**Hand-over note: bag palletizing for feed and fertilizer mills**

The customer builds packing lines for mills that still stack 25 to 50 kg bags by hand. He wants a column palletizing robot, with the short roller conveyor it picks from, to sell with every line: 60 sets a year.

**Work**
- 50 kg bag, handled from 650 to 1,900 mm from the turning axis.
- Bags 370 to 450 mm wide, about 680 long, up to 180 thick; woven or paper, dusty.
- One 1,200 mm square pallet, 150 high, on each side of the conveyor. Stacks to 2,000 mm above the floor.
- Six bags a minute, 16 hours a day.

**Site**
- His belt delivers bags 320 mm above the floor.
- Nothing higher than 3.9 m. Nothing on the robot may sweep beyond 2.7 m from its turning axis.
- Robot and conveyor together under 1,500 kg.
- Grain and fertilizer dust, 0 to 40 °C, concrete floor.
- Hand pallet trucks bump the conveyor: allow 2 kN, 100 mm up.

**Supply and safety**
- He builds the control cabinet with the drives: three-phase 380 to 400 V, 5 kW in all, and air at 6 bar in 8 mm tube.
- Emergency stop to IEC 60204-1, category 1.
- Loss of power or air must not drop the bag or the load.
- Turning, lifting and reaching must be caught at their ends from full speed, with drive and brake dead.

**Money**
Works cost of EUR 20,000 a set, without the cabinet.

**Our side**
We have the usual machine-builder's shop: sawing, cutting, bending, welding, turning, milling, painting and assembly. Foundries, moulders, gear cutters, grinders, platers and the drive, bearing and pneumatics dealers are within a day's drive.

**Design reasoning**

**What the bag and the pallets ask**

The worst load is a 50 kg bag at 1,900 mm. I estimate trolley and gripper at 56 kg, so 106 kg hangs there, with about 170 kg of arm and carriage centred near 1.1 m. The overturning moment is 1.98 + 1.83 = 3.8 kN m. On a 740 mm base plate, 1,200 kg of robot resists only 1,200 × 9.81 × 0.37 = 4.4 kN m. That is too close, so eight M20 anchors hold the base: with the arm at rest and the robot's weight left out, three share 3.8 / 0.705 = 5.4 kN of pull, little for M20 in sound concrete.

A pallet on each side of the conveyor needs less than a full turn. I take ±145°, and the leads can then pass up the middle in a slack loop without slip rings.

**Turning the column**

A four-point ball slewing ring with a 464 mm race carries the moment. With a bag at full reach I estimate the inertia at 650 kg m². At 120°/s² that asks 1,360 N m. A 1.5 kW servo, 25:1 reducer and 17:96 gear stage give 7.2 × 25 × 96/17 × 0.91 = 925 N m rated and 2,000 peak. Four ramps of 0.71 s in a 10 s cycle average 725 N m (root mean square), so the motor stays cool.

At peak the teeth push the pinion aside with 2,000 / (0.192 × cos 20°) = 11.1 kN. I therefore buy a reducer with a long nose, which brings its output bearing, rated at 12 kN, down to the pinion. Its maker must still confirm the load at the pinion's middle, 26 mm beyond the nose.

The column is a 298 mm square tube with a 7.9 mm wall. A closed box resists twist: the peak slewing torque moves the wrist about 0.6 mm at full height and reach, before allowing for the windows.

**Lifting two metres under a 3.9 m roof**

A ball screw is the first idea. With 40 mm diameter and 40 mm lead it must turn at 1,005 rpm for 0.67 m/s, while its safe whirling speed over 2.6 m is near 800. Two 10B roller chains have no such limit and cost less.

Without a counterweight, arm and bag need 279 × 9.81 = 2.7 kN just to hang still. With 208 kg on the chains' other run, 0.7 kN remains. Accelerating at 2 m/s² brings the need to about 1.7 kN, or 2.0 with the motor's rotor. A 2 kW servo and a 15:1 worm reducer on 19-tooth sprockets give 9.5 × 15 × 0.83 / 0.048 = 2.45 kN rated. I balance slightly less than the empty arm; balancing half a bag as well would lower the force further, but this motor does not need it and the column would carry more mass.

The weight runs inside the column, and its length adds to the height. A 150 mm square bar would be 1,180 mm long and put the top at 4.16 m. Steel slabs that fill about two thirds of the tube's section need only 500 mm.

Two size 35 rails guide the carriage. The arm's 3.3 kN m over blocks 270 mm apart loads each with about 6 kN.

**An arm with a gap down its middle**

A sliding ram would have to pass beside the column, load it off-centre and swing a long tail. The 2.7 m sweep leaves room for a fixed arm instead, with a trolley running along it. Two 152 × 51 mm tubes stand 214 mm apart, so the wrist hangs between them and the load stays central. Root bending is about 23 MPa, and the hanging load bends the tubes about 0.75 mm.

A toothed belt pulls the trolley. Its 750 W servo and 10:1 reducer give 590 N rated and 1,400 peak. Acceleration takes 106 × 3 = 320 N. Slewing at full speed throws the load outward with 106 × 1.9 × 1.48² = 440 N. Together that is 760 N, within the peak.

The wrist needs about 28 N m to turn bag and gripper at 360°/s². A 400 W servo through 20:1 and 28:70 teeth gives 57.

**Holding a soft bag from below**

Suction leaks on dusty woven cloth. Squeezing the sides alone needs about 820 N a side at a friction of 0.3, and crushes the bag. So two jaws swing six 14.3 mm stainless fingers each under it, and rubber linings only steady its sides.

The jaw shafts stand nearly over the middle of the fingers. Even with half the bag on the tips, a jaw needs 245 × 0.075 = 18 N m. A 50 mm air cylinder gives 1,057 × 0.069 = 73. Air is cheaper here than two more servos. A closed-centre valve and a check valve trap the pressure if current or supply fails.

The cylinders' rod clevises set the lining gap from 446 down to 360 mm for the bag in use.

**Rollers that let the fingers in**

The last six rollers are 42 mm at 95 mm pitch, leaving 19 mm or more on each side of a finger. The first nine are 60 mm. Belt heads of 30 and 43 mm give both kinds the same 0.47 m/s from one 200 W gear motor. A deflector, set by hand, steers each bag into the gripper's lane.

**Stops that need no brake**

- Lift: 112 J of moving masses, 33 J of rotor and 700 N × 0.114 m of unbalance make 225 J. A 310 J oil absorber waits for the counterweight at each end.
- Reach: ½ × 106 × 1.2² = 76 J and 440 N × 0.032 m of outward throw make 90 J, against 130 J absorbers. They push with up to 4.3 kN, 68 mm up, which is 290 N m on the plate under the outer stop.
- Slew: ½ × 650 × 1.48² and the rotor make about 750 J, against an 800 J polyurethane buffer on each side of a wedge in the base drum. A dog under the turntable meets it with about 47 kN. Bending alone puts 227 MPa in the dog's 120 × 38 mm stem; with twist I estimate 320, so it is S355, which yields at 345.

**Making sixty a year**

Sixty sets do not repay casting patterns or press tools. Structure is cut plate and stock tube in S235, welded and painted. Seats for the slewing ring, rails and arm have stock left on and are milled after welding, so weld distortion does not reach the bearings. The stop dog alone is welded on later; how the slewing ring's seat stays flat then is still to be worked out. Covers are thin bent sheet. Gears are hobbed: the two pinions are case-hardened, and the slower wrist wheel is cut from pre-hardened bar. Motors, reducers, rails, chains, rollers and cylinders are catalogue parts.

**Leads, hoses and dust**

Leads enter two plug sockets in the drum, lie in the slack loop and rise through a 110 mm bore. Ducts keep them off the counterweight. At 16 hours a day the leads in the cable chains wear first, so they start at a terminal box and an air union on the column's back and are changed alone. One cable chain follows the lift, another the trolley.

Bellows cover the lift rails above the carriage, and a sheet hood, open below, shields the arm's drive. The fingers are stainless because paint would rub off.

**Building and servicing it**

The welded base gets its buffers and slewing ring. The column is fitted out lying down, then hoisted on, its dog hooked under the drum's flange. Slew drive, counterweight, head, chains and carriage follow. The arm is built on a bench and bolted on with two dowels; gripper, leads and covers come last.

The slew drive lifts out as one unit. For chain work, a bar through the column props carriage and counterweight together.

**Check against the brief**

The changes named below are not yet in the model that follows; those to the slew stop, the reach stops and the jaws' air hold up its release.

- Load and reach: met for 50 kg out to 1,900 mm. The near end is missed: at 650 mm a bag lying along the arm ends 650 − 340 = 310 mm from the axis, and the lift's cable chain reaches about 325. Below 900 mm the jaws must not open toward the column or that chain. With a pallet's centre at 1,350 mm no bag lies nearer than 1,350 − 600 + 185 = 935, so I ask the buyer whether 900 mm will do. If not, the lift's cable chain needs another path, clear of that bag; this is still to be worked out.
- Bags: width met. Gap 360 to 446 mm; height about 185 mm at the narrow setting and 200 at the wide one; each width is set by hand. A 180 mm bag bulges when squeezed, so 5 mm of room is too little: the hoses under the near jaw's cylinder must be led higher.
- Stack: height met. At the top of the lift the fingers stay above 2,240 mm even while they swing open. First-layer bags fall about 120 mm to the pallet, because the fingers go no lower. Beside a bag already placed the jaws must open above it, so the next one falls about 200 mm; that is to be tested.
- Six a minute: to be tested. I calculate about 7.8 s with lift and slew overlapping; top layers allow less overlap.
- 16 hours a day: to be tested. That is 5,760 bags; the lives of chains, worm gear, belt and jaw bushes must be calculated first.
- Delivery height: met, 320 mm.
- Height: met, 3,486 mm. Sweep: met, about 2,400 mm with open jaws pointing outward.
- Mass: about 1,300 kg estimated, to be weighed.
- Dust and temperature: to be tested. Rails below the carriage are bare and rely on the blocks' wipers. Grain dust can also explode: I ask the buyer for the site's ATEX zone, since no motor, sensor or valve here is specified for one.
- Truck bump: to be tested. From the side, the tie between opposite legs takes it with about 42 MPa; lengthwise, the foot depends on the leg's joint to the thin side channel, which needs a calculation and perhaps a gusset.
- Supply: one 8 mm air tube, met. Power is to be tested: the motors' ratings add up to 4.85 kW and losses come on top, though they do not all run at full power together. The cycle's peak draw must be added up, and the ramps staggered if it exceeds 5 kW.
- Emergency stop: all four servo axes have brakes; to be tested with the cabinet.
- Power or air loss: brakes hold the axes; to be tested. Holding the bag is missed: trapped air keeps the jaws shut, but a torn hose behind the valve could still free one. Pilot-operated check valves must sit in the cylinders' ports, fed by a valve whose centre vents. Their room beside the cylinders and the way of their pilot hoses are still to be worked out.
- End stops: lift met by calculation. Reach is missed: the absorbers have energy to spare, but across the outer stop's 50 mm the 9.5 mm S235 plate under it sees about 385 MPa, and it yields at 235. Each stop needs a rib behind it, clear of the reach drive and the arm's cable chain; its size and place are still to be worked out. Slew is missed too: 6 % in the buffer and little in the dog are not enough to rely on. A 30:1 reducer must bring the energy to about 530 J, with the peak kept at 2,000 N m, and the dog's stem must be thicker; how thick is still to be worked out with its weld to the S235 turntable, the switches and the turn that is left. The cycle then grows to about 8.1 s, and the turn loses a degree or two each way. The wrist has a switch but no hard stop.
- Cost: not costed; quotes must be gathered against the EUR 20,000 before release. Chain lift, air jaws, welded plate and catalogue drives serve it.

design.py (build123d, millimetres) builds the pieces and their assembly, and ends with product, the parts list, where each made piece names the folder of its shop programs. Its other words: bodies: what moves as one, the first standing still; joins: how the copies of a body hold; joints: a tree, each at 0 in the pose drawn; loops: pins that close a linkage; couples: gears, screws, belts and cables; cables: drawn only; order: each copy with the way it comes from, and how far; show: about six seconds of the product at work; stands: false if it is held, hung or bolted down; mounted: what a wall, door or bench holds; slings: cloth or cord fast to two bodies; carries: the load of its use; yearly: how many are made in a year; spec: the ratings, loads, sizes and flows of such a product; drives: what moves each axis; tools: tool points with their payload. Part 1 of 5:

FILE: design.py
"""Column palletizing robot for 50 kg bags, with its pick-up roller conveyor.

The slew axis is z and the arm points along -x. The controller has a cabinet of its own and is left out.
"""
import math
from collections import namedtuple
from contextlib import contextmanager

from build123d import *


X, Y, Z = Vector(1, 0, 0), Vector(0, 1, 0), Vector(0, 0, 1)
SIDES = (-1, 1)
CUT = Mode.SUBTRACT


def circle_of(d, count, start=0, centre=(0, 0)):
    turns = [math.radians(start + k * 360 / count) for k in range(count)]
    return [(centre[0] + d / 2 * math.cos(a), centre[1] + d / 2 * math.sin(a)) for a in turns]


def corners_of(a, b, centre=(0, 0)):
    return [(centre[0] + i * a / 2, centre[1] + j * b / 2) for i in SIDES for j in SIDES]


def row_of(pitch, count):
    return [(k - (count - 1) / 2) * pitch for k in range(count)]


def chain_pins(start, pitch, headings):
    """The pivots (x, z) of a cable chain whose links point along these headings."""
    pins = [start]
    for heading in map(math.radians, headings):
        pins.append((pins[-1][0] + pitch * math.cos(heading), pins[-1][1] + pitch * math.sin(heading)))
    return pins


# Stock sheet and plate, named for the nearest metric size
T2, T3, T4, T5, T6, T8, T10, T12, T16, T20, T25, T32, T40, T100 = 1.9, 3.04, 3.42, 4.76, 6.35, 7.94, 9.53, 12.7, 15.88, 19.05, 25.4, 31.75, 38.1, 101.6
TUBE_WALL = 3.175

# Metric screws; those without a lock nut are set with medium thread locker
PITCH = {3: 0.5, 4: 0.7, 5: 0.8, 6: 1, 8: 1.25, 10: 1.5, 12: 1.75, 16: 2}
CLEAR = {3: 3.4, 4: 4.5, 5: 5.5, 6: 6.6, 8: 9, 10: 11, 12: 13.5, 16: 16.5}
CAP_HEAD = {3: (5.5, 2.5), 4: (7, 3), 5: (8.5, 4), 6: (10, 5), 8: (13, 6), 10: (16, 8), 12: (18, 10)}  # ISO 4762: head, key
BUTTON_HEAD = {5: (9.5, 2.75, 3), 6: (10.5, 3.3, 4), 8: (14, 4.4, 5)}  # ISO 7380: head, height, key
HEXAGON = {5: (8, 4.7, 3.5), 6: (10, 5.2, 4), 8: (13, 6.8, 5.3), 10: (16, 8.4, 6.4), 12: (18, 10.8, 7.5), 16: (24, 14.8, 10)}  # flats, ISO 4032 nut, ISO 4017 head
SINK = {5: (10, 5.5), 6: (11, 6.5), 8: (15, 9), 10: (18, 11), 12: (20, 13)}  # counterbores: diameter, depth
SHOULDER = {12: (10, 16, 18, 8)}  # ISO 7379: thread, its length, head, its height
WASHER = {8: (16, 8.4, 1.6)}  # ISO 7089
DOWEL, DOWEL_L, LEAD_IN = 8, 20, 0.5
DOWEL_PRESS, DOWEL_SLIP = DOWEL - 0.03, DOWEL + 0.03  # reamed holes: a pin is pressed into one piece and slips into the other
SENSOR_L, SENSOR_GAP, SENSOR_PAST, FITTING_L = 85, 2, 4, 16  # a limit switch trips so far past the range, before the buffer

# Base
BASE_TURN = -14
BASE_W, ANCHOR_HOLE, ANCHOR_AT = 740, 22, 335  # eight M20 floor anchors
EARTH_BOLTS = [(130, -325), (255, -325)]
DRUM_D, DRUM_TOP, DRUM_FLANGE_T, FLANGE_T = 580, 320, 28, 25
DRUM_H, DRUM_INSIDE = DRUM_TOP - DRUM_FLANGE_T - T25, DRUM_D / 2 - T10
GUSSET_L, GUSSET_H = 110, 250
PORT_ANGLE, PORT_W, PORT_H = 15, 160, 130  # opening for the sockets
PORT_X = DRUM_D / 2 * math.cos(math.radians(PORT_ANGLE))
SOCKET_Y, SOCKET_Z, SOCKET_CUT, SOCKET_HOLES = 44, 68, (36, 66), corners_of(32, 83)  # heavy-duty connector, housing size 10B
HOOD, LATCH_PEGS = (43, 73), (16, 38)  # a lever holds the pegs of socket and hood together
LABEL_ARC, LABEL_H, LABEL_T = 34, 36, 0.91
HAND_HOLE, HAND_COVER = (19, 60, 220), (24, 38, 242)  # at the back of the drum: half angle, from, to
HAND_SCREWS = corners_of(43, 180, (90, 140))  # bearing, height
WELL_D = 374

# Slew stop, inside the drum: a dog under the turntable trips a switch at 146 degrees and meets a buffer at 147.
# The buffer stops the loaded arm from full speed without the brake
SLEW_END, SLEW_TRIP = 145, 146
DOG_STEM, DOG_TOE, DOG_Z = (60, 180), 270, (196, 280)
SLEW_BUFFER_D, SLEW_BUFFER_H, SLEW_BUFFER_STUD, SLEW_BUFFER_Z = 100, 80, 12, -54
WEDGE_TIP, WEDGE_ANGLE, WEDGE_SEAT = (171, 6), 10, 52
SWITCH_R, SWITCH_TAB_Z = 250, 170
SWITCH_BEARINGS = [180] + [side * (180 - SLEW_TRIP - math.degrees(math.asin(T40 / 2 / SWITCH_R))) for side in SIDES]  # home, and both limits

# Slewing ring: four-point ball bearing with an internal gear
RING_D, RING_H, RING_STEP, RACE_D, BALL_D = 550, 55, 10, 464, 20
SLEW_MODULE, RING_TEETH, PINION_TEETH, PINION_W = 4, 96, 17, 44
BACKLASH = 0.04  # of the module, off each cut tooth
SLEW_X = SLEW_MODULE * (RING_TEETH - PINION_TEETH) / 2
INNER_BOLTS, OUTER_BOLTS = circle_of(422, 20, 9), circle_of(508, 20, 9)
TABLE_PILOT, TABLE_PILOT_H = RACE_D + 2 - 0.1, 6.5  # centres the turntable in the outer ring
TABLE_Z = DRUM_TOP + RING_STEP + RING_H
TABLE_TOP, TABLE_T = TABLE_Z + FLANGE_T, FLANGE_T + TABLE_PILOT_H
DRIVE_WELL, DRIVE_PLATE, DRIVE_BOLTS, DRIVE_HOLE, DRIVE_DOWEL = 128, (62, 92), corners_of(36, 154, (30, 0)), 12, (30, -77)
DRIVE_TOP = TABLE_TOP + T12
CABLE_BORE = 110
LANES = {  # the leads through the turntable: diameter and place
    "slew": [(10, (22, -28)), (6, (34, -18))],
    "lift": [(10, (8, 26)), (6, (24, 20))],
    "arm": [(d, (8 - 10 * k, -12)) for k, d in enumerate((8, 6, 6, 8, 6, 8))],
    "limit": [(4, (-20, 22)), (4, (-27, 22))],
}

# Servo motors and planetary reducers
Servo = namedtuple("Servo", "flange length spigot circle screw shaft shaft_l plate plug")
SERVO_130 = Servo(130, 240, 110, 145, 8, 22, 55, 12, 32)
SERVO_80 = Servo(80, 175, 70, 90, 6, 19, 35, 8, 25)
SERVO_60 = Servo(60, 128, 50, 70, 5, 14, 30, 8, 22)
Reducer = namedtuple("Reducer", "servo d height pilot nose circle screw shaft neck seat hub key end ratio")
SLEW_GEAR = Reducer(SERVO_130, 120, 190, 90, 42, 108, 8, 32, 46, 42, PINION_W, None, 12, 25)  # its nose brings the output bearing down to the pinion
REACH_GEAR = Reducer(SERVO_80, 80, 100, 60, 3, 70, 6, 20, 4, 36, 46, (6, 6, 28), 6, 10)
WRIST_GEAR = Reducer(SERVO_60, 60, 85, 40, 3, 52, 5, 14, 5, 30, 34, (5, 5, 25), 5, 20)
KEY_DEPTH = {5: (3, 2.3), 6: (3.5, 2.8), 8: (4, 3.3)}  # DIN 6885: in the shaft, in the hub
SPLINES, SPLINE_D, SPLINE_W = 8, 38, 6  # ISO 14, 8 x 32 x 38, on the output that has no key
END_PLATE = {5: (20, T5, 16), 6: (28, T5, 25), 8: (36, T5, 20), 12: (48, T8, 30)}  # by the screw in the shaft's end: diameter, thickness, screw length
PILOT_DEPTH = 4

# Column
COLUMN, COLUMN_R, COLUMN_H = 298.45, 16, 2857  # the stock tube nearest to 300
HALF = COLUMN / 2
COLUMN_TOP = TABLE_TOP + COLUMN_H
WINDOW_R = 10
MOTOR_WINDOW = (0, 270, 170, 580)  # windows: middle across, middle up, width, height
RETURN_WINDOW = (0, 105, 100, 160)
ANCHOR_WINDOW = (0, 1955, 110, 150)  # the way to the counterweight's chain anchor
CABLE_WINDOW = (20, 1490, 90, 60)  # between the tracks of the counterweight's wheels
TERMINAL_BOX, TERMINAL_SCREWS = (120, 120, 42), corners_of(80, 140)  # over that window; the leads that flex are plugged in here
AIR_UNION_AT, AIR_UNION_L, LEAD_STAND = (50, 1595), 25, 14  # above the sealed box, which a leak must not fill
HATCH_WINDOW = (0, 2685, 76, 76)
HATCH_W, HATCH_SCREWS = 105, corners_of(88, 88)
SIDE_RIB, SIDE_RIB_X, FRONT_RIB, FRONT_RIB_Y = (50, 300), -122, (76, 420), 60
PROP_D, PROP_L, PROP_HOLE, SLING_Z = 23.812, 450, 25, 2750  # the prop bar; in the upper holes it takes the slings that hoist the bare column
QUIVER_D, QUIVER_L, QUIVER_X = 31.75, 200, 85  # keeps the bar at the column's foot
DUCT_W, DUCT_H, DUCT_WALL, DUCT_Y, DUCT_Z, DUCT_L = 57.15, 19.05, 1.6, 80, 170, (1080, 2660)  # keep the leads off the counterweight
DUCT_X = HALF - T8 - DUCT_W / 2

# Lift buffers: at either end the counterweight meets an oil shock absorber, which stops the loaded lift from full speed
# without the brake. A collar locks each in its seat and is the fixed stop, just before the end of the stroke
BUFFER_M, BUFFER_PITCH, BUFFER_L, BUFFER_STROKE, BUFFER_OUT = 33, 1.5, 108, 50, 14  # the body stands so far out of its seat
BUFFER_ROD, BUFFER_BUTTON, BUFFER_TAIL = (9.5, BUFFER_STROKE + 3), (25, 12), (30, 13, 24)  # diameter, length, and the tail's flats
BUFFER_H = BUFFER_OUT + BUFFER_ROD[1] + BUFFER_BUTTON[1]
BUFFER_COLLAR = (41, BUFFER_H - BUFFER_STROKE + 1)  # flats, height
BUFFER_POST_D, BUFFER_POST_H, BUFFER_POST_BORE, BUFFER_POST_THREAD = 44.45, BUFFER_L - BUFFER_OUT + 3, 34, 30
BUFFER_POST_AT, HEAD_BUFFER_AT = (-30, 85), (-40, 0)

# Profile rails, sizes 35 and 25
Rail = namedtuple("Rail", "length w h waist pitch count screw head sink top gap block_w block_l steel_l holes deep")
LIFT_RAIL = Rail(2640, 34, 29, 25, 80, 33, 8, 14, 12, 55, 7.5, 70, 112, 80, 50, 12)
ARM_RAIL = Rail(1620, 23, 22, 16.6, 60, 27, 6, 11, 9, 40, 5.5, 48, 84, 58, 35, 8)
LIFT_PAD_W, LIFT_PAD_T, LIFT_RAIL_Y, LIFT_RAIL_Z = 50.8, 12.4, 105, 1750
PAD_SHOULDER = 2.5  # each rail lies against an edge that is milled with its seat
CARRIAGE_X = -HALF - LIFT_PAD_T - LIFT_RAIL.top
CARRIAGE_W, CARRIAGE_H, CARRIAGE_T, CARRIAGE_Z, BLOCK_SPAN = 336, 390, 18.75, 1470, 270
CARRIAGE_SCREWS = [p for middle in corners_of(2 * LIFT_RAIL_Y, BLOCK_SPAN) for p in corners_of(LIFT_RAIL.holes, LIFT_RAIL.holes, middle)]
LIFT_RANGE, LIFT_OVERRUN = (-680, 1320), (65, 37)  # free run before the buffer's stroke begins, with the arm going down and up
VANE_X, VANE_Z, VANE_SCREWS = -150, (-30, 90), (-18, 18)  # on the carriage; it covers a limit switch as far as the fixed stop
LIMIT_X, LIMIT_Y, LIMIT_SCREWS = -123, 188, [(-95, -22), (-95, 22)]
LIMIT_Z = [CARRIAGE_Z + end + edge + side * SENSOR_PAST for side, end, edge in zip(SIDES, LIFT_RANGE, VANE_Z)]
LIMIT_HOLE, LIMIT_HOLE_AT, CLIP_X, CLIP_SPAN, CLIP_Z = 20, (25, 85), 28.5, 10, range(900, 2800, 600)  # their leads
BELLOWS_X, BELLOWS_HALF, PLEAT, PLEATS = (-256, -165), 147, 21, 43
BELLOWS_BEVEL = (30, 60)  # the front's corners go back so far, from this half width
SLIDER_EVERY, SLIDER_Y = 6, (58, 77)  # stiffeners in the pleats slide on the column and keep the cloth off the chains
BELLOWS_Z = (CARRIAGE_Z + CARRIAGE_H / 2 + 3, COLUMN_TOP - T12 - 3)
BELLOWS_SCREWS = [(-226, -162), (-226, 162)]

# Head and lift chains: ISO 606 10B-1
SHAFT_X, SHAFT_H = -161, 75
HEAD_T = 15.6
HEAD_TOP = COLUMN_TOP + HEAD_T
SHAFT_Z = HEAD_TOP + SHAFT_H
HEAD_FRONT, HEAD_BACK, HEAD_HALF, CHAIN_SLOT = -242, -50, 192, (-221, -100, 42)
HEAD_BOLTS = corners_of(120, 356, (-140, 0))
HEAD_EYES = [(-72, -70), (-72, 70)]  # for two M16 eye bolts that hoist the robot
WORM_Y, WORM_W, WORM_L, WORM_TOP, WORM_CENTRES, WORM_FLANGE, WORM_RATIO = -173.5, 103, 144, 102, 63, 165, 15  # size 063
WORM_FEET, WORM_FOOT, WORM_FOOT_T, WORM_HUB, CAP_SCREWS, CAP_D = corners_of(100, 85), 72, 8, 112, circle_of(95, 4, 0), 82
TORQUE_EYE, TORQUE_SCREWS = (220, -42), circle_of(95, 4, 45)  # the reducer rides on the shaft, clear of the plate, and a torque arm holds it
TORQUE_BUSH_D, TORQUE_BUSH_L, TORQUE_LUG_L, TORQUE_LUG_SCREWS = 25, 25, 56, (-18, 18)
TORQUE_X, TORQUE_Y = SHAFT_X + TORQUE_EYE[0], WORM_Y + WORM_W / 2 + T10 + TORQUE_BUSH_L / 2
CHAIN_P, CHAIN_ROLLER, CHAIN_H, CHAIN_INNER, CHAIN_PLATES, CHAIN_LINKS, CHAIN_Y = 15.875, 10.16, 14.7, 9.65, 3.4, 378, 26
SPROCKET_TEETH, SPROCKET_T = 19, 9.1
SPROCKET_R = CHAIN_P / 2 / math.sin(math.pi / SPROCKET_TEETH)
CHAIN_RUN = (CHAIN_LINKS - SPROCKET_TEETH) / 2
AXLE_Z = SHAFT_Z - CHAIN_RUN * CHAIN_P
SHAFT_D, SHAFT_SEAT, SHAFT_SHOULDER, SHAFT_ENDS = 25, 30, 44.5, (-228, 62)
SHAFT_KEYS, SHAFT_KEY = (0, WORM_Y), (8, 7, 50)
BEARING_D, BEARING_W = 52, 15  # 6205
BEARING_SEAT, BEARING_DEPTH = BEARING_D + 0.02, BEARING_W + 0.1  # H7: the outer rings float
SPACER_D, SPACER_L = 31.75, -WORM_Y - WORM_HUB / 2 - SHAFT_SHOULDER - BEARING_W
PEDESTAL_L, PEDESTAL_T, PEDESTAL_R, PEDESTAL_BORE, PEDESTAL_SCREWS = 96, 22, 38, 45, 33
HEAD_SCREWS = corners_of(2 * PEDESTAL_SCREWS, 2 * SHAFT_SHOULDER + PEDESTAL_T, (SHAFT_X, 0))
LUG_SCREWS = [(TORQUE_X + x, TORQUE_Y) for x in TORQUE_LUG_SCREWS]
GUARD_X, GUARD_Y, GUARD_H, GUARD_OVER, GUARD_SCREWS = (-70, 146), (-146, -70), 66, 60, [(-30, -84), (101, -84)]
GROMMET_AT, GROMMET_HOLE = (113, DUCT_Y), 40
AXLE_D, AXLE_L, AXLE_COLLAR, AXLE_FLATS, AXLE_SCREWS, IDLER_W = 20, 106, 25, 14, 43, 18
AXLE_SHOULDER, AXLE_FLATS_FROM = CHAIN_Y - IDLER_W / 2, CHAIN_Y + IDLER_W / 2
STUD_L, STUD_IN = 140, 17  # nuts on two studs draw the return axle down and tension the chains
ANCHOR_L, ANCHOR_W, ANCHOR_T, ANCHOR_GROOVE, ANCHOR_TOOTH = 130, 95.25, 25.4, (25, 15), (5, 8)
ANCHOR_TAPPED, ANCHOR_SUNK = (-18, 18), (-48, 48)
ANCHOR_Z = SHAFT_Z - 119 * CHAIN_P

# Counterweight
WEIGHT_TOP = COLUMN_TOP - BUFFER_H - LIFT_OVERRUN[0] + LIFT_RANGE[0]
WEIGHT_FOOT = TABLE_TOP + BUFFER_POST_H + BUFFER_H + LIFT_OVERRUN[1] + LIFT_RANGE[1]
WEIGHT_FRONT, WEIGHT_W, WEIGHT_H, WEIGHT_Z = -105.3, 184.15, WEIGHT_TOP - WEIGHT_FOOT, (WEIGHT_TOP + WEIGHT_FOOT) / 2
WEIGHT_BACK, WEIGHT_HALF = WEIGHT_FRONT + WEIGHT_W, 2.5 * T40 + T16
WEIGHT_ANCHOR = AXLE_Z + 117 * CHAIN_P - WEIGHT_Z
TIE_RODS, TIE_ROD_L = [(-10, -150), (-10, 150)], 260
WHEEL_D, WHEEL_W, WHEEL_WEB, WHEELS = 50, 27.5, 15.7, corners_of(228, WEIGHT_H - 56)  # over 2 mm a side of play in the raw tube
WHEEL_BUSH_L, WHEEL_PRESS = 15, 0.05  # each wheel runs on a dry bush, ISO 3547, pressed into an undersize bore
CHEEK_W, CHEEK_LAND, WHEEL_ROOM, NUT_WELL = 268, 6, 4, 44  # a slab is welded on each cheek, between the wheels and round the tie rods' nuts
# At PROP_LIFT the undersides of carriage and counterweight are level. The prop bar, pushed through both walls and on between
# the chains, then lies under both, so that neither can sink while chains or lift drive are changed
PROP_LIFT = (WEIGHT_Z - WEIGHT_H / 2 - CARRIAGE_Z + CARRIAGE_H / 2) / 2
PROP_Z = CARRIAGE_Z - CARRIAGE_H / 2 + PROP_LIFT - PROP_HOLE / 2 - TABLE_TOP

# Arm
ROOT_X = CARRIAGE_X - CARRIAGE_T
ROOT_H = 360
ROOT_BOLTS = [(y, z) for y in (-52, 52) for z in (-150, -70, 85, 160)]
ROOT_DOWELS, DOWEL_SLOT = [(0, -150), (0, 160)], 12  # the second pin stands in a slot
BEAM_Z, BEAM_H, BEAM_W, BEAM_END, ARM_HALF = 1355, 152.4, 50.8, -2268, 158
BEAM_X = ROOT_X - T16
BEAM_L, BEAM_TOP, GAP_HALF = BEAM_X - BEAM_END, BEAM_Z + BEAM_H, ARM_HALF - BEAM_W
ARM_RIB = (85, 185)
BEAM_VENT_X = -2175  # a screw shuts each tube's vent after welding
BRIDGE_TOP, ROOT_BRIDGE, TIP_BRIDGE = 1497, (-460, BEAM_X), (BEAM_END, -2090)
ARM_PAD_W, ARM_PAD_T, ARM_RAIL_X, ARM_RAIL_Y = 31.75, 9.2, -1275, 130
STOP_X, STOP_Y, STOP_H = (-450, -2100), -72, 68
DAMPER_M, DAMPER_PITCH, DAMPER_BODY, DAMPER_STROKE = 25, 1.5, (-90, 10), 25  # stops the loaded trolley from full speed, 76 J, with 3.6 kN
COVER_TIP, COVER_END, COVER_TOP, COVER_SEAM, COVER_EDGE, COVER_LAP = -2285, -247, 1795, 1522, 1432, 20
NOSE_L, NOSE_H = 190, 130
COVER_NOTCH, BELLOWS_ROOM = (-325, 1592, 1664), 14
COVER_SCREWS, COVER_SCREW_Z = [-2200 + 460 * k for k in range(5)], 1460
COVER_HOLE = 6.6  # wide, so that the long row of M5 screws finds its threads

# Reach drive: HTD 8M belt
DRIVE_X, BELT_SPAN, BELT_P, BELT_W, PULLEY_TEETH, BELT_BACK, BELT_LAND = -385, 1800, 8, 25, 30, 1.5, 0.69
PULLEY_R = PULLEY_TEETH * BELT_P / (2 * math.pi)
PULLEY_HUB_D, PULLEY_W, IDLER_DROP = 50, 30, 17
PULLEY_HUB = REACH_GEAR.hub - PULLEY_W
IDLER_X, BELT_Z = DRIVE_X - BELT_SPAN, BRIDGE_TOP - REACH_GEAR.neck - PULLEY_HUB - PULLEY_W / 2
TENSIONER = (-38, 14, 31.75, 19.05)
REACH_RANGE = (-905, 345)  # radius 650 to 1900; under 900 the controller opens no jaw toward the column or its cable chain

# Trolley and wrist
WRIST_X = -1555
TROLLEY_L, TROLLEY_W, TROLLEY_BLOCKS = 296, 312, corners_of(200, 2 * ARM_RAIL_Y)
TROLLEY_SCREWS = [p for middle in TROLLEY_BLOCKS for p in corners_of(ARM_RAIL.holes, ARM_RAIL.holes, middle)]
TROLLEY_Z = BEAM_TOP + ARM_PAD_T + ARM_RAIL.top
TROLLEY_TOP = TROLLEY_Z + T16
CROSS_D, CROSS_BORE, CROSS_H, CROSS_SEAT, TROLLEY_BORE = 120, 55, 15, 2, 90  # crossed roller bearing 55 x 120 x 15
CROSS_BED, CROSS_OUTER, CROSS_INNER = CROSS_D + 0.05, circle_of(105, 8, 22.5), circle_of(65, 8, 22.5)
WRIST_MODULE, WRIST_TEETH, WRIST_PINION_TEETH, WRIST_FACE, WRIST_HUB, WRIST_HUB_L, SPIGOT_H = 2, 70, 28, 20, 78, 16, 3
WRIST_PINION_W, WRIST_PINION_HUB = 22, 28
WRIST_DRIVE_X = WRIST_MODULE * (WRIST_TEETH + WRIST_PINION_TEETH) / 2
GRIPPER_Z, NECK_D, NECK_BORE, NECK_SCREWS = 1322, 58, 25, circle_of(42, 6)
NECK_L = TROLLEY_TOP - CROSS_SEAT - WRIST_HUB_L - WRIST_FACE + SPIGOT_H - GRIPPER_Z
TOOL_D, TOOL_T, TOOL_PILOT, TOOL_SCREWS, TOOL_DOWEL = 125, 10, 63, circle_of(100, 6, 30), (-50, 0)  # hole pattern of ISO 9409-1-100-6-M8
CLAMP_X, CLAMP_L, CLAMP_T, CLAMP_SCREWS = DRIVE_X - 161 * BELT_P - WRIST_X, 63.5, 25.4, corners_of(40, 38)
CLAMP_Y = -PULLEY_R - BELT_BACK
CLAMP_BOLTS = [(CLAMP_X + x, CLAMP_Y - CLAMP_T / 2) for x in (-18, 18)]
BAR_X, BAR_Y, BAR_Z, BAR_STEM, BAR_SCREWS = (-180, 355), (48, 88), 1334, (60, 150), [(80, 62), (135, 62)]
PHOTOCELL_AT, REACH_SWITCH_X = (335, 62), 110
WRIST_SWITCH_AT = (-134, 62)
WRIST_TARGET = (-WRIST_SWITCH_AT[0], -WRIST_SWITCH_AT[1])  # a bolt's head on the gripper, under the switch at either end of the turn
FLAG_L, FLAG_H, FLAG_Z = 30, 20, 1400  # targets of the reach limit switch
FLAG_X = [WRIST_X + REACH_SWITCH_X - end - side * (FLAG_L / 2 + SENSOR_PAST) for side, end in zip(SIDES, REACH_RANGE)]
BOX_L, BOX_W, BOX_H, BOX_AT, BOX_SCREWS, BOX_PLUG_H = 144, 50, 18, (0, -124), [(-65, 0), (65, 0)], 40  # sealed distribution box
BOX_PLUGS = {"trunk": (44, 0), "valve": (-45, 12), "jaws": (-45, -12), "wrist": (-15, 12), "photocell": (15, 12), "limit": (15, -12)}
LEAD_HOLE, LEAD_HOLE_AT = 24, (62, -80)

# Cable chains: headings of the links from the fixed end, as they hang
Link = namedtuple("Link", "pitch h w cheek pin end screw")
LIFT_LINK = Link(66, 42, 76, 5, 14, 78, 6)
ARM_LINK = Link(50, 30, 60, 3, 10, 60, 5)
LIFT_CHAIN = [-90, -91, -91, -92, -93, -93, -94, -95, -96, -96, -97, -99, -104, -115, -135, -176, -204, -241, -261, -265, -266, -268, -268, -269, -270, -270]
ARM_CHAIN = [180] * 10 + [144, 108, 72, 36] + [0] * 5
LIFT_CHAIN_Y, ARM_CHAIN_Y = -226, 100
CHAIN_LANES = {LIFT_LINK: dict(enumerate(row_of(-8.4, 6))), ARM_LINK: dict(enumerate(row_of(7.4, 4), 2))}  # where each lead to the arm lies across a chain
LIFT_PINS = chain_pins((25, 1844), LIFT_LINK.pitch, LIFT_CHAIN)
ARM_PINS = chain_pins((-1245, 1606), ARM_LINK.pitch, ARM_CHAIN)
BRACKET_Z, BRACKET_SCREWS = (24, 90), [(45, 57), (115, 57)]  # above the end pivots
SHELF_SCREWS = (40, 75)
TRAY_X, TRAY_W, TRAY_H, TRAY_POSTS, TRAY_POST_D = (-2165, -285), 74, 30, [(-2145, 90), (-305, 90)], 19.05
TRAY_Z = ARM_PINS[0][1] - ARM_LINK.h / 2 - T2
MAST_X, MAST_Y, MAST_SCREWS = (80, 135), (50, 132), [(95, 85), (120, 85)]

# Gripper; a jaw's sizes count from its shaft, y outward
FRAME_L, FRAME_W = 380, 430
JAW_Y, PILLOW_H, PILLOW_X, PILLOW_BOLTS, JAW_SHAFT = 150, 33.3, 148, 95, 19.05  # UCP204-12
JAW_Z = -T12 - PILLOW_H
APRON_L, APRON_Y, APRON_Z = 490, 85, (-281, -161)
FINGERS, FINGER_PITCH, FINGER_D, FINGER_Z, FINGER_TIP, FINGER_R, FINGER_END = 6, 95, 14.287, -336, -75, 28, 2
FINGER_Y = APRON_Y + T3 + FINGER_D / 2
FORK_LEAN, FORK_TOP, FORK_FOOT, FORK_LEG, FORK_CROTCH, FORK_HOLE = 27, 80, 102, 28, (52, -46), 20
JAW_ARM_SCREWS = (-178, -215)
JAW_ARM_X, JAW_ARM_FOOT = (FRAME_L - T16) / 2, (10, JAW_ARM_SCREWS[1] - 15)  # the foot is thinner than the lining
FORK_SCREWS = [(side * (FORK_FOOT - FORK_LEG / 2), -184) for side in SIDES]
LINING_T, LINING_Z = 12, (-279, -193)  # rubber on the aprons squeezes the bag's sides
CLEVIS_SET = 10  # the rod clevises screw in by up to so much: the jaws then shut 9 degrees further, from 446 between the linings to 360
LEVER_L, LEVER_X, JAW_OPEN = 80, 40, 60
LEVER_PIN = (-LEVER_L * math.sin(math.radians(JAW_OPEN / 2)), -LEVER_L * math.cos(math.radians(JAW_OPEN / 2)))
CYLINDER_PINS, CYLINDER_BODY, CYLINDER_W, CYLINDER_PORTS, CLEVIS_W, PIN_D = 210 + CLEVIS_SET, (27, 152), 64, (39, 140), 25, 12  # ISO 21287, 50 x 80
GROOVE_X, GROOVE, REED_L, REEDS = 15, (5, 4), 24, (50, 130)  # switches for shut and open
BUSH_D, BUSH_L = 14, 10
HANGER_Y, CYLINDER_Z = JAW_Y + LEVER_PIN[0] - CYLINDER_PINS, JAW_Z + LEVER_PIN[1]
VALVE_X, VALVE_SCREWS, VALVE_H, VALVE_INLETS = 152, (-50.5, 50.5), 40, (-12, 12)
CHECK_VALVE_L = 42
SWITCH_BOX_H, SWITCH_BOX_SCREWS = 20, (-40, 40)  # opposite the valve

# Conveyor: x along it from the infeed end, y across from the near side
CONVEYOR_AT, CONVEYOR_TURN = (-2770, 186), -4.5
BED_L, BED_W, BED_Z, BED_FOOT = 1505, 790, (205, 355), 36
ROLLER_TOP, FEED_D, PICK_D, ROLLER_HEAD = 320, 60, 42, 43
PICK_HEAD = round(ROLLER_HEAD * PICK_D / FEED_D)  # both kinds of roller run at 0.47 m/s
ROLLER_AXLE, ROLLER_RACES, PICK_Y = 14, (18, BED_W - 25), 280
BAG_W = 450  # the widest bag; near guide, deflector and jaws are set in for bags down to 370
LANE = [PICK_Y + side * (BAG_W / 2 + 20) for side in SIDES]
ROLLERS = [(54 + 101 * k, ROLLER_TOP - FEED_D / 2) for k in range(9)] + [(977 + FINGER_PITCH * k, ROLLER_TOP - PICK_D / 2) for k in range(FINGERS)]
NOTCH_START, NOTCH_Z, TOOTH_W = 882, 260, 36
LEG, LEG_X, TIE, TIE_Z, CROSS_X = 76.2, (192, 1292), 38.1, 15, (25, 410, 760)
TIE_X, FOOT_L, FOOT_HOLE = -13, 85, (22, 62)  # M12 floor anchors between the legs
CROSS_Z = BED_Z[0] + T4 + TIE / 2
TRACKS, BAND_W, DRIVEN = (741, 757, 773), 10, 3  # poly-V belts
GEARMOTOR_AT, GEARMOTOR_Y, GEARMOTOR_SCREWS = (320, 154), 708, corners_of(84, 84)
BED_SOCKET_AT, EYE_SOCKET_AT = (560, 235), (1310, 240)
EYE_AT, EYE_HOLE, EYE_HOLE_AT = (1430, 337), 16, (1430, 240)
GROMMET_WALL = {GROMMET_HOLE: HEAD_T, LEAD_HOLE: T16, LIMIT_HOLE: T8, EYE_HOLE: T4}
BED_FLANGE, COMB_Z, COMB_GAP = 60, 250, 4
COMB_Y, COMB_SCREWS = BED_W - BED_FLANGE - 2, [(110 + 430 * k, BED_W - 40) for k in range(4)]  # the belts' guard
PULLEY_GUARD, PULLEY_GUARD_SCREWS = (58, 48, 90), [(-25, 76), (40, 76)]  # from the motor's axis: round it, its sides' top, its back's top
GUIDE_H, GUIDE_LIP, GUIDE_SLOT = 130, 20, (645, 235, 32)
NEAR_GUIDE, FAR_GUIDE = (0, 880, LANE[0], 484), (60, 1450, 772, 452)  # from, to, across, height
NEAR_POSTS, FAR_POSTS = (2, 6), (2, 11)  # the rollers at which the guide posts stand
POST_D, POST_L, STAY_L, STAY_X, STAY_Z = 15.875, (350, 160), 85, 20, -15
POST_HOLE, POST_END = 16, 1.5  # the posts are bright drawn rod
HOLDER_W, HOLDER_T, HOLDER_Z, HOLDER_SEAT, HOLDER_BOLT = 31.75, 25.4, (-95, 75), 30, -60
GUIDE_PAD, GUIDE_SCREWS = (38.1, 108), (-42, 36)
DEFLECTOR, DEFLECTOR_Z = [(10, 740), (90, 740), (540, LANE[1]), (790, LANE[1])], (359, 408)  # steers the bag into the lane, behind the near guide
DEFLECTOR_STAYS, DEFLECTOR_STAY_Z, DEFLECTOR_SET = {"Short": (40, DEFLECTOR[0][1]), "Long": (660, LANE[1])}, 371, 50  # it slides in by so much
STAY_HOLDER, STAY_HOLDER_SCREWS = (63.5, -50, 15), [(-20, -38), (20, -38)]


# ---------------------------------------------------------------- features
Bore = namedtuple("Bore", "kind d at way depth blind pitch")
BORES = []  # the machined holes of the pieces built so far, for their programs


def at(point, way=Z, x=None):
    """A place whose z axis points along way."""
    return Plane(origin=point, z_dir=way, x_dir=x).location


def on_z(z, points):
    return [(x, y, z) for x, y in points]


def on_y(y, points):
    return [(x, y, z) for x, z in points]


def on_x(x, points):
    return [(x, y, z) for y, z in points]


def bearing_of(angle):
    return X.rotate(Axis.Z, angle)


def block(x, y, z, mode=Mode.ADD):
    with Locations((sum(x) / 2, sum(y) / 2, sum(z) / 2)):
        Box(abs(x[1] - x[0]), abs(y[1] - y[0]), abs(z[1] - z[0]), mode=mode)


def barrel(d, points, way, length, mode=Mode.ADD):
    with Locations(*[at(p, way) for p in points]):
        Cylinder(d / 2, length, align=(Align.CENTER, Align.CENTER, Align.MIN), mode=mode)


def disc(d, z0, z1, mode=Mode.ADD):
    barrel(d, [(0, 0, min(z0, z1))], Z, abs(z1 - z0), mode)


def field(u, v, radius=0, mode=Mode.ADD):
    """A rectangle in a sketch, by its limits."""
    with Locations((sum(u) / 2, sum(v) / 2)):
        if radius:
            RectangleRounded(abs(u[1] - u[0]), abs(v[1] - v[0]), radius, mode=mode)
        else:
            Rectangle(abs(u[1] - u[0]), abs(v[1] - v[0]), mode=mode)


def outline(*points, mode=Mode.ADD):
    area = sum(a[0] * b[1] - b[0] * a[1] for a, b in zip(points, points[1:] + points[:1]))
    Polygon(*(points if area > 0 else points[::-1]), align=None, mode=mode)


def circles(d, points, mode=CUT):
    with Locations(*points):
        Circle(d / 2, mode=mode)


def drilled(d, points, way, depth, blind=False, kind="drill", pitch=None):
    barrel(d, points, way, depth, CUT)
    BORES.extend(Bore(kind, d, Vector(p), way, depth, blind, pitch) for p in points)


def reamed(d, points, way, depth):
    drilled(d, points, way, depth, kind="ream")


def tapped(m, points, way, depth, blind=False, pitch=None):
    pitch = pitch or PITCH[m]
    drilled(m, points, way, depth, blind, "tap", pitch)
    if blind:
        barrel(round(m - pitch + 0.01, 1), points, way, depth + 3 * pitch, CUT)


def counterbored(m, points, way, depth):
    drilled(CLEAR[m], points, way, depth)
    drilled(SINK[m][0], points, way, SINK[m][1], True, "sink")


def folded(points, t, r):
    """The section of a folded sheet: one face runs through the points, the metal lies to its left."""
    line = [Vector(p) for p in points]
    ways = [(b - a).normalized() for a, b in zip(line, line[1:])]
    lefts = [Z.cross(w) for w in ways]
    other = [p + (a + b) * (t / (1 + a.dot(b))) for p, a, b in zip(line, lefts[:1] + lefts, lefts + lefts[-1:])]
    with BuildSketch() as section:
        outline(*[(p.X, p.Y) for p in line + other[::-1]])
        for k in range(1, len(line) - 1):
            inner, outer = (other[k], line[k]) if ways[k - 1].cross(ways[k]).Z > 0 else (line[k], other[k])
            fillet(section.vertices().sort_by_distance(inner)[0], r)
            fillet(section.vertices().sort_by_distance(outer)[0], r + t)
    return section.sketch


def gear(module, teeth, backlash, addendum=1.0, dedendum=1.25):
    """A 20 degree involute outline with a tooth on +x."""
    pitch = module * teeth / 2
    base, tip, root = pitch * math.cos(math.radians(20)), pitch + addendum * module, pitch - dedendum * module
    involute = lambda r: math.tan(a := math.acos(min(1, base / r))) - a
    half = lambda r: (math.pi * module / 2 - backlash) / (2 * pitch) + involute(pitch) - involute(r)
    spot = lambda r, a: (r * math.cos(a), r * math.sin(a))
    start, step = max(base, root), 2 * math.pi / teeth
    radii = [start + (tip - start) * f for f in (0, 0.12, 0.35, 0.65, 1)]
    edges = []
    for a in (k * step for k in range(teeth)):
        for side in SIDES:
            edges.append(Edge.make_spline([Vector(spot(r, a + side * half(r))) for r in radii]))
            if root < base:
                edges.append(Edge.make_line(spot(root, a + side * half(base)), spot(base, a + side * half(base))))
        edges.append(Edge.make_three_point_arc(spot(tip, a - half(tip)), spot(tip, a), spot(tip, a + half(tip))))
        edges.append(Edge.make_three_point_arc(spot(root, a + half(start)), spot(root, a + step / 2), spot(root, a + step - half(start))))
    return Face(Wire(edges))


def keyseat(shaft, key, z):
    """A key's seat on the +x side of a shaft along z, as a sketch on its floor."""
    with BuildSketch(Plane.YZ.offset(shaft / 2 - KEY_DEPTH[key[0]][0])) as seat:
        with Locations((0, z)):
            SlotOverall(key[2], key[0], rotation=90)
    return seat.sketch


def keyed_bore(d, width, z0, z1):
    disc(d, z0, z1, CUT)
    block((0, d / 2 + KEY_DEPTH[width][1]), (-width / 2, width / 2), (z0, z1), CUT)


def splines(z0, z1, play=0.0, mode=Mode.ADD):
    with BuildSketch(Plane.XY.offset(z0)) as ribs:
        with PolarLocations(0, SPLINES // 2, angular_range=180):
            Rectangle(SPLINE_D - 10 * play, SPLINE_W - play)
    extrude(ribs.sketch, amount=z1 - z0, mode=mode)


def rims(part, d, *heights):
    """The round edges of that diameter about z at these heights."""
    return [e for e in part.edges().filter_by(GeomType.CIRCLE) if abs(e.radius - d / 2) < 1e-3 and any((e.arc_center - Z * z).length < 1e-3 for z in heights)]


def rib(length, height, t):
    """A gusset that stands on z = 0 against x = 0."""
    with BuildPart() as piece:
        with BuildSketch(Plane.XZ):
            outline((10, 0), (length, 0), (length, 10), (8, height), (0, height), (0, 10))
        extrude(amount=t / 2, both=True)
    return piece.part


def tube_section(w, h, wall, radius):
    with BuildSketch() as section:
        RectangleRounded(w, h, radius)
        RectangleRounded(w - 2 * wall, h - 2 * wall, radius - wall, mode=CUT)
    return section.sketch


def end_screws(link):
    """The screws of a cable chain's end bracket: along it from the pivot, and across."""
    return [(link.end - 14, side * (link.w / 2 - 2 * link.cheek - 7)) for side in SIDES]


# ---------------------------------------------------------------- base
def make_base_plate():
    with BuildPart() as plate:
        with BuildSketch():
            RectangleRounded(BASE_W, BASE_W, 10)
        extrude(amount=T25)
        drilled(ANCHOR_HOLE, on_z(T25, corners_of(2 * ANCHOR_AT, 2 * ANCHOR_AT) + circle_of(2 * ANCHOR_AT, 4)), -Z, T25)
        tapped(12, on_z(T25, EARTH_BOLTS), -Z, T25)
    return plate.part


def make_drum():
    with BuildPart() as drum:
        disc(DRUM_D, 0, DRUM_H)
        disc(DRUM_D - 2 * T10, 0, DRUM_H, CUT)
        for middle, (half, z0, z1) in ((0, (PORT_ANGLE, 0, PORT_H)), (90, HAND_HOLE)):
            with BuildSketch(Plane.XY.offset(z0)):
                outline((0, 0), *[circle_of(2 * DRUM_D, 1, middle + side * half)[0] for side in SIDES])
            extrude(amount=z1 - z0, mode=CUT)
        for angle, z in HAND_SCREWS:
            tapped(6, [bearing_of(angle) * (DRUM_D / 2) + Z * z], -bearing_of(angle), T10 + 0.5)
    return drum.part


def make_drum_cover():
    half, z0, z1 = HAND_COVER
    with BuildPart() as cover:
        with BuildSketch(Plane.XZ.rotated((0, 0, 90 - half))):
            field((DRUM_D / 2, DRUM_D / 2 + T2), (0, z1 - z0))
        revolve(axis=Axis.Z, revolution_arc=2 * half)
        for angle, z in HAND_SCREWS:
            barrel(8, [bearing_of(angle) * (DRUM_D / 2 - 1) + Z * (z - z0)], bearing_of(angle), T2 + 2, CUT)
    return cover.part


def make_drum_flange():
    with BuildPart() as flange:
        with BuildSketch():
            Circle(DRUM_D / 2)
            Circle(WELL_D / 2, mode=CUT)
        extrude(amount=DRUM_FLANGE_T)
        tapped(12, on_z(DRUM_FLANGE_T, INNER_BOLTS), -Z, DRUM_FLANGE_T)
    return flange.part


def on_wedge(side, along, z=0):
    """A point so far along one flank of the buffer wedge."""
    return Vector(WEDGE_TIP[0], side * WEDGE_TIP[1], z) + bearing_of(side * WEDGE_ANGLE) * along


def wedge_seats():
    return [(on_wedge(side, WEDGE_SEAT, SLEW_BUFFER_Z), bearing_of(side * (WEDGE_ANGLE + 90))) for side in SIDES]


def make_buffer_wedge():
    """Welded into the corner of drum and flange; the dog lies nearly square on its buffers at the end of their stroke. The two tap holes meet."""
    with BuildPart() as wedge:
        with BuildSketch():
            outline(*[tuple(on_wedge(side, along))[:2] for side, along in ((-1, 0), (-1, DRUM_INSIDE), (1, DRUM_INSIDE), (1, 0))])
            Circle(DRUM_INSIDE, mode=Mode.INTERSECT)
        extrude(amount=-T100)
        for seat, out in wedge_seats():
            tapped(12, [seat], -out, SLEW_BUFFER_STUD + 2, blind=True)
    return wedge.part


def make_switch_tab():
    with BuildPart() as tab:
        with BuildSketch():
            field((SWITCH_R - 16, DRUM_D / 2), (-16, 16), 4)
            Circle(DRUM_INSIDE, mode=Mode.INTERSECT)
        extrude(amount=-T5)
        tapped(12, [(SWITCH_R, 0, 0)], -Z, T5, pitch=1)
    return tab.part


def make_base_gusset():
    return rib(GUSSET_L, GUSSET_H, T12)


def make_socket_plate():
    with BuildPart() as plate:
        with BuildSketch(Plane.YZ):
            field((-PORT_W / 2, PORT_W / 2), (0, PORT_H))
            with Locations(*[(side * SOCKET_Y, SOCKET_Z) for side in SIDES]):
                RectangleRounded(*SOCKET_CUT, 3, mode=CUT)
        extrude(amount=T10)
        tapped(4, [(T10, side * SOCKET_Y + y, SOCKET_Z + z) for side in SIDES for y, z in SOCKET_HOLES], -X, T10)
        tapped(16, [(T10, 0, SOCKET_Z)], -X, T10, pitch=1.5)
    return plate.part


def make_rating_plate():
    with BuildPart() as plate:
        with BuildSketch(Plane.XZ):
            field((DRUM_D / 2, DRUM_D / 2 + LABEL_T), (0, LABEL_H))
        revolve(axis=Axis.Z, revolution_arc=LABEL_ARC)
    return plate.part


# ---------------------------------------------------------------- column
def make_turntable():
    with BuildPart() as table:
        disc(RING_D, 0, FLANGE_T)
        disc(TABLE_PILOT, -TABLE_PILOT_H, 0)
        chamfer(rims(table, TABLE_PILOT, -TABLE_PILOT_H), 2 * LEAD_IN)
        disc(CABLE_BORE, -TABLE_PILOT_H, FLANGE_T, CUT)
        barrel(DRIVE_WELL, [(SLEW_X, 0, FLANGE_T)], -Z, TABLE_T, CUT)
        counterbored(12, on_z(FLANGE_T, OUTER_BOLTS), -Z, FLANGE_T)
        reamed(DOWEL_PRESS, [(SLEW_X + DRIVE_DOWEL[0], DRIVE_DOWEL[1], FLANGE_T)], -Z, TABLE_T)
        tapped(8, on_z(FLANGE_T, [(SHAFT_X, side * AXLE_SCREWS) for side in SIDES]), -Z, TABLE_T)
        tapped(10, [(SLEW_X + x, y, FLANGE_T) for x, y in DRIVE_BOLTS], -Z, TABLE_T)
    return table.part


def make_stop_dog():
    """It reaches down through the slewing ring, and its toe runs round under the drum's flange."""
    (inner, outer), (sole, toe), top = DOG_STEM, [z - TABLE_Z for z in DOG_Z], -TABLE_PILOT_H
    with BuildPart() as dog:
        with BuildSketch(Plane.XZ) as side:
            outline((inner, top), (inner, toe), (outer - 30, sole), (DOG_TOE, sole), (DOG_TOE, toe), (outer, toe), (outer, top))
            fillet(side.vertices().sort_by_distance((outer, toe, 0))[0], 10)
        extrude(amount=T40 / 2, both=True)
    return dog.part


def make_slew_drive_plate():
    """Servo, reducer and pinion lift out of the turntable on it. It swings on its dowel, within the bolts' play, to set the backlash."""
    with BuildPart() as plate:
        with BuildSketch():
            Circle(DRIVE_WELL / 2 + 2)
            field((0, DRIVE_PLATE[0]), (-DRIVE_PLATE[1], DRIVE_PLATE[1]), 8)
            Circle(SLEW_GEAR.pilot / 2, mode=CUT)
        extrude(amount=T12)
        drilled(CLEAR[SLEW_GEAR.screw], on_z(T12, circle_of(SLEW_GEAR.circle, 4, 45)), -Z, T12)
        drilled(DRIVE_HOLE, on_z(T12, DRIVE_BOLTS), -Z, T12)
        reamed(DOWEL_SLIP, on_z(T12, [DRIVE_DOWEL]), -Z, T12)
    return plate.part


def pinion_teeth(module, teeth, width, root_radius):
    profile = gear(module, teeth, BACKLASH * module)
    extrude(profile.fillet_2d(root_radius, profile.vertices().sort_by_distance((0, 0, 0))[:2 * teeth]), amount=width, dir=Z)


def make_slew_pinion():
    with BuildPart() as wheel:
        pinion_teeth(SLEW_MODULE, PINION_TEETH, PINION_W, 2)
        disc(SLEW_GEAR.shaft, 0, PINION_W, CUT)
        chamfer(rims(wheel, SLEW_GEAR.shaft, PINION_W), LEAD_IN)
        splines(0, PINION_W, mode=CUT)
    return wheel.part


def end_plate(m):
    d, t, _ = END_PLATE[m]
    with BuildPart() as plate:
        with BuildSketch():
            Circle(d / 2)
            Circle(CLEAR[m] / 2, mode=CUT)
        extrude(amount=t)
    return plate.part


def make_slew_end_plate():
    return end_plate(SLEW_GEAR.end)


def make_reach_end_plate():
    return end_plate(REACH_GEAR.end)


def make_wrist_end_plate():
    return end_plate(WRIST_GEAR.end)


def make_head_end_plate():
    return end_plate(8)

def make_column():
    with BuildPart() as column:
        extrude(tube_section(COLUMN, COLUMN, T8, COLUMN_R), amount=COLUMN_H)
        back, front = Plane.YZ.offset(HALF), Plane.YZ.offset(-HALF)
        walls = [(back, MOTOR_WINDOW), (back, CABLE_WINDOW), (front, RETURN_WINDOW), (front, ANCHOR_WINDOW), (Plane.XZ.offset(HALF), HATCH_WINDOW)]
        for wall, (across, up, width, height) in walls:
            with BuildSketch(wall):
                with Locations((across, up)):
                    RectangleRounded(width, height, WINDOW_R)
            extrude(amount=T8, both=True, mode=CUT)
        tapped(5, [(x, -HALF, HATCH_WINDOW[1] + z) for x, z in HATCH_SCREWS], Y, T8)
        tapped(6, [(x, -HALF, LIFT_PINS[0][1] + z - TABLE_TOP) for x, z in BRACKET_SCREWS], Y, T8)
        tapped(6, [(x, HALF, level + z - TABLE_TOP) for level in LIMIT_Z for x, z in LIMIT_SCREWS], -Y, T8)
        tapped(5, [(CLIP_X + CLIP_SPAN, HALF, z - TABLE_TOP) for z in CLIP_Z], -Y, T8)
        tapped(5, [(HALF, CABLE_WINDOW[0] + y, CABLE_WINDOW[1] + z) for y, z in TERMINAL_SCREWS], -X, T8)
        tapped(16, on_x(HALF, [AIR_UNION_AT]), -X, T8, pitch=1.5)
        drilled(LIMIT_HOLE, on_y(HALF, [LIMIT_HOLE_AT]), -Y, T8)
        for side in SIDES:
            drilled(PROP_HOLE, [(side * HALF, 0, z) for z in (PROP_Z, SLING_Z)], -side * X, T8)
    return column.part


def make_prop_bar():
    with BuildPart() as bar:
        disc(PROP_D, 0, PROP_L)
        chamfer(bar.edges().filter_by(GeomType.CIRCLE), POST_END)
    return bar.part


def make_prop_quiver():
    return sleeve(QUIVER_D, QUIVER_D - 2 * TUBE_WALL, QUIVER_L)


def duct(length):
    with BuildPart() as tube:
        extrude(tube_section(DUCT_W, DUCT_H, DUCT_WALL, 2 * DUCT_WALL), amount=length)
    return tube.part


def make_arm_duct():
    return duct(DUCT_L[0])


def make_lift_duct():
    return duct(DUCT_L[1])


def make_limit_bracket():
    with BuildPart() as bracket:
        extrude(folded([(LIMIT_X, LIMIT_Y - HALF + 14), (LIMIT_X, 0), (LIMIT_SCREWS[0][0] + 12, 0)], T3, 3.5), amount=38, both=True)
        with BuildSketch(Plane.XZ):
            with Locations(*LIMIT_SCREWS):
                SlotCenterToCenter(10, CLEAR[6], rotation=90)  # sets where the switch trips
        extrude(amount=-T3, mode=CUT)
        tapped(12, [(LIMIT_X, LIMIT_Y - HALF, 0)], X, T3, pitch=1)
    return bracket.part


def make_limit_vane():
    x, tip = VANE_X - ROOT_X, LIMIT_Y + 12 - CARRIAGE_W / 2
    with BuildPart() as vane:
        extrude(Plane.XY.offset(VANE_Z[0]) * folded([(0, 0), (x, 0), (x, tip)], T3, 3.5), amount=VANE_Z[1] - VANE_Z[0], dir=Z)
        barrel(CLEAR[6], [(CARRIAGE_T / 2, 0, z) for z in VANE_SCREWS], Y, T3, CUT)
    return vane.part


def make_side_rib():
    return rib(*SIDE_RIB, T10)


def make_front_rib():
    return rib(*FRONT_RIB, T10)


def rail_pad(rail, width, t):
    with BuildPart() as pad:
        block((-rail.length / 2, rail.length / 2), (-width / 2, width / 2), (0, t))
        block((-rail.length / 2, rail.length / 2), (rail.w / 2, width / 2), (t, t + PAD_SHOULDER))
        tapped(rail.screw, [(x, 0, t) for x in row_of(rail.pitch, rail.count)], -Z, t)
    return pad.part


def make_lift_rail_pad():
    return rail_pad(LIFT_RAIL, LIFT_PAD_W, LIFT_PAD_T)


def make_head_flange():
    with BuildPart() as flange:
        with BuildSketch():
            field((HEAD_FRONT, HEAD_BACK), (-HEAD_HALF, HEAD_HALF), 8)
            RectangleRounded(COLUMN, COLUMN, COLUMN_R, mode=CUT)
            field(CHAIN_SLOT[:2], (-CHAIN_SLOT[2], CHAIN_SLOT[2]), 4, CUT)
        extrude(amount=T12)
        drilled(CLEAR[10], on_z(T12, HEAD_BOLTS), -Z, T12)
        tapped(5, on_z(T12, BELLOWS_SCREWS), -Z, T12)
    return flange.part


def make_buffer_post():
    with BuildPart() as post:
        disc(BUFFER_POST_D, 0, BUFFER_POST_H)
        disc(BUFFER_POST_BORE, 0, BUFFER_POST_H - BUFFER_POST_THREAD, CUT)
        tapped(BUFFER_M, [(0, 0, BUFFER_POST_H)], -Z, BUFFER_POST_THREAD, pitch=BUFFER_PITCH)
    return post.part


def make_hatch():
    with BuildPart() as hatch:
        with BuildSketch(Plane.XZ):
            RectangleRounded(HATCH_W, HATCH_W, 3)
            circles(CLEAR[5], HATCH_SCREWS)
        extrude(amount=T2)
    return hatch.part


def make_return_axle():
    with BuildPart() as axle:
        disc(AXLE_D + 0.02, -AXLE_L / 2, AXLE_L / 2)  # m6 under the idlers' bearings, which the studs' washers keep on
        chamfer(axle.edges().filter_by(GeomType.CIRCLE), 1)
        disc(AXLE_COLLAR, -AXLE_SHOULDER, AXLE_SHOULDER)
        for end in SIDES:
            for side in SIDES:
                block((side * AXLE_FLATS / 2, side * AXLE_D), (-AXLE_D, AXLE_D), (end * AXLE_FLATS_FROM, end * AXLE_L), CUT)
        drilled(CLEAR[8], [(AXLE_FLATS / 2, 0, end * AXLE_SCREWS) for end in SIDES], -X, AXLE_FLATS)
    return axle.part


# ---------------------------------------------------------------- head
def make_head_plate():
    with BuildPart() as plate:
        with BuildSketch():
            RectangleRounded(COLUMN, COLUMN, COLUMN_R)
            field((HEAD_FRONT, HEAD_BACK), (WORM_Y - WORM_W / 2 - 5, HEAD_HALF), 8)
            field(CHAIN_SLOT[:2], (-CHAIN_SLOT[2], CHAIN_SLOT[2]), 4, CUT)
            circles(GROMMET_HOLE, [GROMMET_AT])
        extrude(amount=HEAD_T)
        tapped(10, on_z(0, HEAD_BOLTS), Z, HEAD_T)
        tapped(BUFFER_M, on_z(0, [HEAD_BUFFER_AT]), Z, HEAD_T, pitch=BUFFER_PITCH)
        tapped(16, on_z(0, HEAD_EYES), Z, HEAD_T)
        tapped(5, on_z(0, GUARD_SCREWS), Z, HEAD_T)
        counterbored(8, on_z(0, HEAD_SCREWS + LUG_SCREWS), Z, HEAD_T)
    return plate.part


def make_bearing_pedestal():
    with BuildPart() as pedestal:
        with BuildSketch():
            Circle(PEDESTAL_R)
            outline((-PEDESTAL_L / 2, -SHAFT_H), (PEDESTAL_L / 2, -SHAFT_H), (PEDESTAL_R - 0.3, 4.8), (0.3 - PEDESTAL_R, 4.8))
        extrude(amount=-PEDESTAL_T)
        disc(PEDESTAL_BORE, -PEDESTAL_T, 0, CUT)
        disc(BEARING_SEAT, -BEARING_DEPTH, 0, CUT)
        chamfer(rims(pedestal, BEARING_SEAT, 0), LEAD_IN)
        tapped(8, [(side * PEDESTAL_SCREWS, -SHAFT_H, -PEDESTAL_T / 2) for side in SIDES], Y, 18, blind=True)
    return pedestal.part


def make_head_shaft():
    near, far = SHAFT_ENDS
    with BuildPart() as shaft:
        disc(SHAFT_D - 0.03, near, -far)  # slides into the reducer
        disc(SHAFT_D + 0.01, -far, far)  # k6 under the bearings
        disc(SHAFT_SEAT - 0.03, -SHAFT_SHOULDER, SHAFT_SHOULDER)
        chamfer(rims(shaft, SHAFT_D - 0.03, near) + rims(shaft, SHAFT_D + 0.01, far), 1)
        chamfer(rims(shaft, SHAFT_SEAT - 0.03, -SHAFT_SHOULDER, SHAFT_SHOULDER), LEAD_IN)
        fillet(rims(shaft, SHAFT_D + 0.01, -SHAFT_SHOULDER, SHAFT_SHOULDER), 1)
        for d, z in zip((SHAFT_SEAT, SHAFT_D), SHAFT_KEYS):
            extrude(keyseat(d, SHAFT_KEY, z), amount=10, mode=CUT)
        tapped(8, [(0, 0, near)], Z, 18, blind=True)
    return shaft.part


def make_torque_arm():
    (x, z), hub = TORQUE_EYE, 58
    with BuildPart() as arm:
        with BuildSketch(Plane.XZ):
            Circle(hub)
            outline((0, -hub), (x, -hub), (x, 2 * z + hub), (0, 10))
            circles(2 * (hub + z), [TORQUE_EYE], Mode.ADD)
            Circle(23, mode=CUT)
        extrude(amount=-T10)
        drilled(CLEAR[8], on_y(T10, TORQUE_SCREWS), -Y, T10)
        tapped(10, on_y(T10, [TORQUE_EYE]), -Y, T10)
    return arm.part


def make_torque_lug():
    foot, half = -SHAFT_H - TORQUE_EYE[1], TORQUE_LUG_L / 2
    with BuildPart() as lug:
        with BuildSketch(Plane.XZ):
            Circle(half)
            field((-half, half), (foot, 0))
        extrude(amount=T20 / 2, both=True)
        reamed(TORQUE_BUSH_D, [(0, T20 / 2, 0)], -Y, T20)
        tapped(8, [(x, 0, foot) for x in TORQUE_LUG_SCREWS], Z, 16, blind=True)
    return lug.part


def make_head_spacer():
    return sleeve(SPACER_D, SHAFT_D + 0.2, SPACER_L)


def make_lead_guard():
    (x0, x1), (y0, y1), top = GUARD_X, GUARD_Y, GUARD_H
    with BuildPart() as guard:
        extrude(Plane.YZ.offset(x0) * folded([(y0, top), (y0, 0), (y1, 0)], T2, 2), amount=x1 + GUARD_OVER - x0, dir=X)
        with BuildSketch(Plane.XZ):
            outline((x1, 0), (x1, 12), (x1 + GUARD_OVER, top - 6), (x1 + GUARD_OVER, 0))
        extrude(amount=-y0, mode=CUT)
        barrel(CLEAR[5], on_z(0, GUARD_SCREWS), Z, T2, CUT)
        block([TORQUE_X + side * (TORQUE_LUG_L / 2 + 2) for side in SIDES], (TORQUE_Y - T20, y1), (0, T2), CUT)
    return guard.part


def make_chain_anchor():
    """Eight teeth stand between the rollers of each chain; the face it is screwed to keeps the chains in."""
    with BuildPart() as anchor:
        block((-ANCHOR_L / 2, ANCHOR_L / 2), (-ANCHOR_W / 2, ANCHOR_W / 2), (-ANCHOR_T, 0))
        with BuildSketch():
            with Locations((0, -CHAIN_Y), (0, CHAIN_Y)):
                Rectangle(ANCHOR_L, ANCHOR_GROOVE[0])
                with GridLocations(CHAIN_P, 1, 8, 1):
                    RectangleRounded(*ANCHOR_TOOTH, 0.5, mode=CUT)
        extrude(amount=-ANCHOR_GROOVE[1], mode=CUT)
        tapped(10, [(x, 0, 0) for x in ANCHOR_TAPPED], -Z, ANCHOR_T)
        counterbored(10, [(x, 0, -ANCHOR_T) for x in ANCHOR_SUNK], Z, ANCHOR_T)
    return anchor.part


# ---------------------------------------------------------------- counterweight
def make_weight_slab():
    with BuildPart() as slab:
        with BuildSketch(Plane.XZ):
            field((WEIGHT_FRONT + 1, WEIGHT_BACK), (-WEIGHT_H / 2, WEIGHT_H / 2), 5)
        extrude(amount=T40 / 2, both=True)
        drilled(CLEAR[16], on_y(T40 / 2, TIE_RODS), -Y, T40)
    return slab.part


def make_anchor_slab():
    with BuildPart() as slab:
        block((WEIGHT_FRONT, WEIGHT_BACK), (-T40 / 2, T40 / 2), (-WEIGHT_H / 2, WEIGHT_H / 2))
        drilled(CLEAR[16], on_y(T40 / 2, TIE_RODS), -Y, T40)
        tapped(10, [(WEIGHT_FRONT, 0, WEIGHT_ANCHOR + z) for z in ANCHOR_SUNK], X, 20, blind=True)
        tapped(16, [(WEIGHT_FRONT + WEIGHT_W / 2, 0, WEIGHT_H / 2)], -Z, 30, blind=True)  # for the eye bolt that lowers the weight into the column
    return slab.part
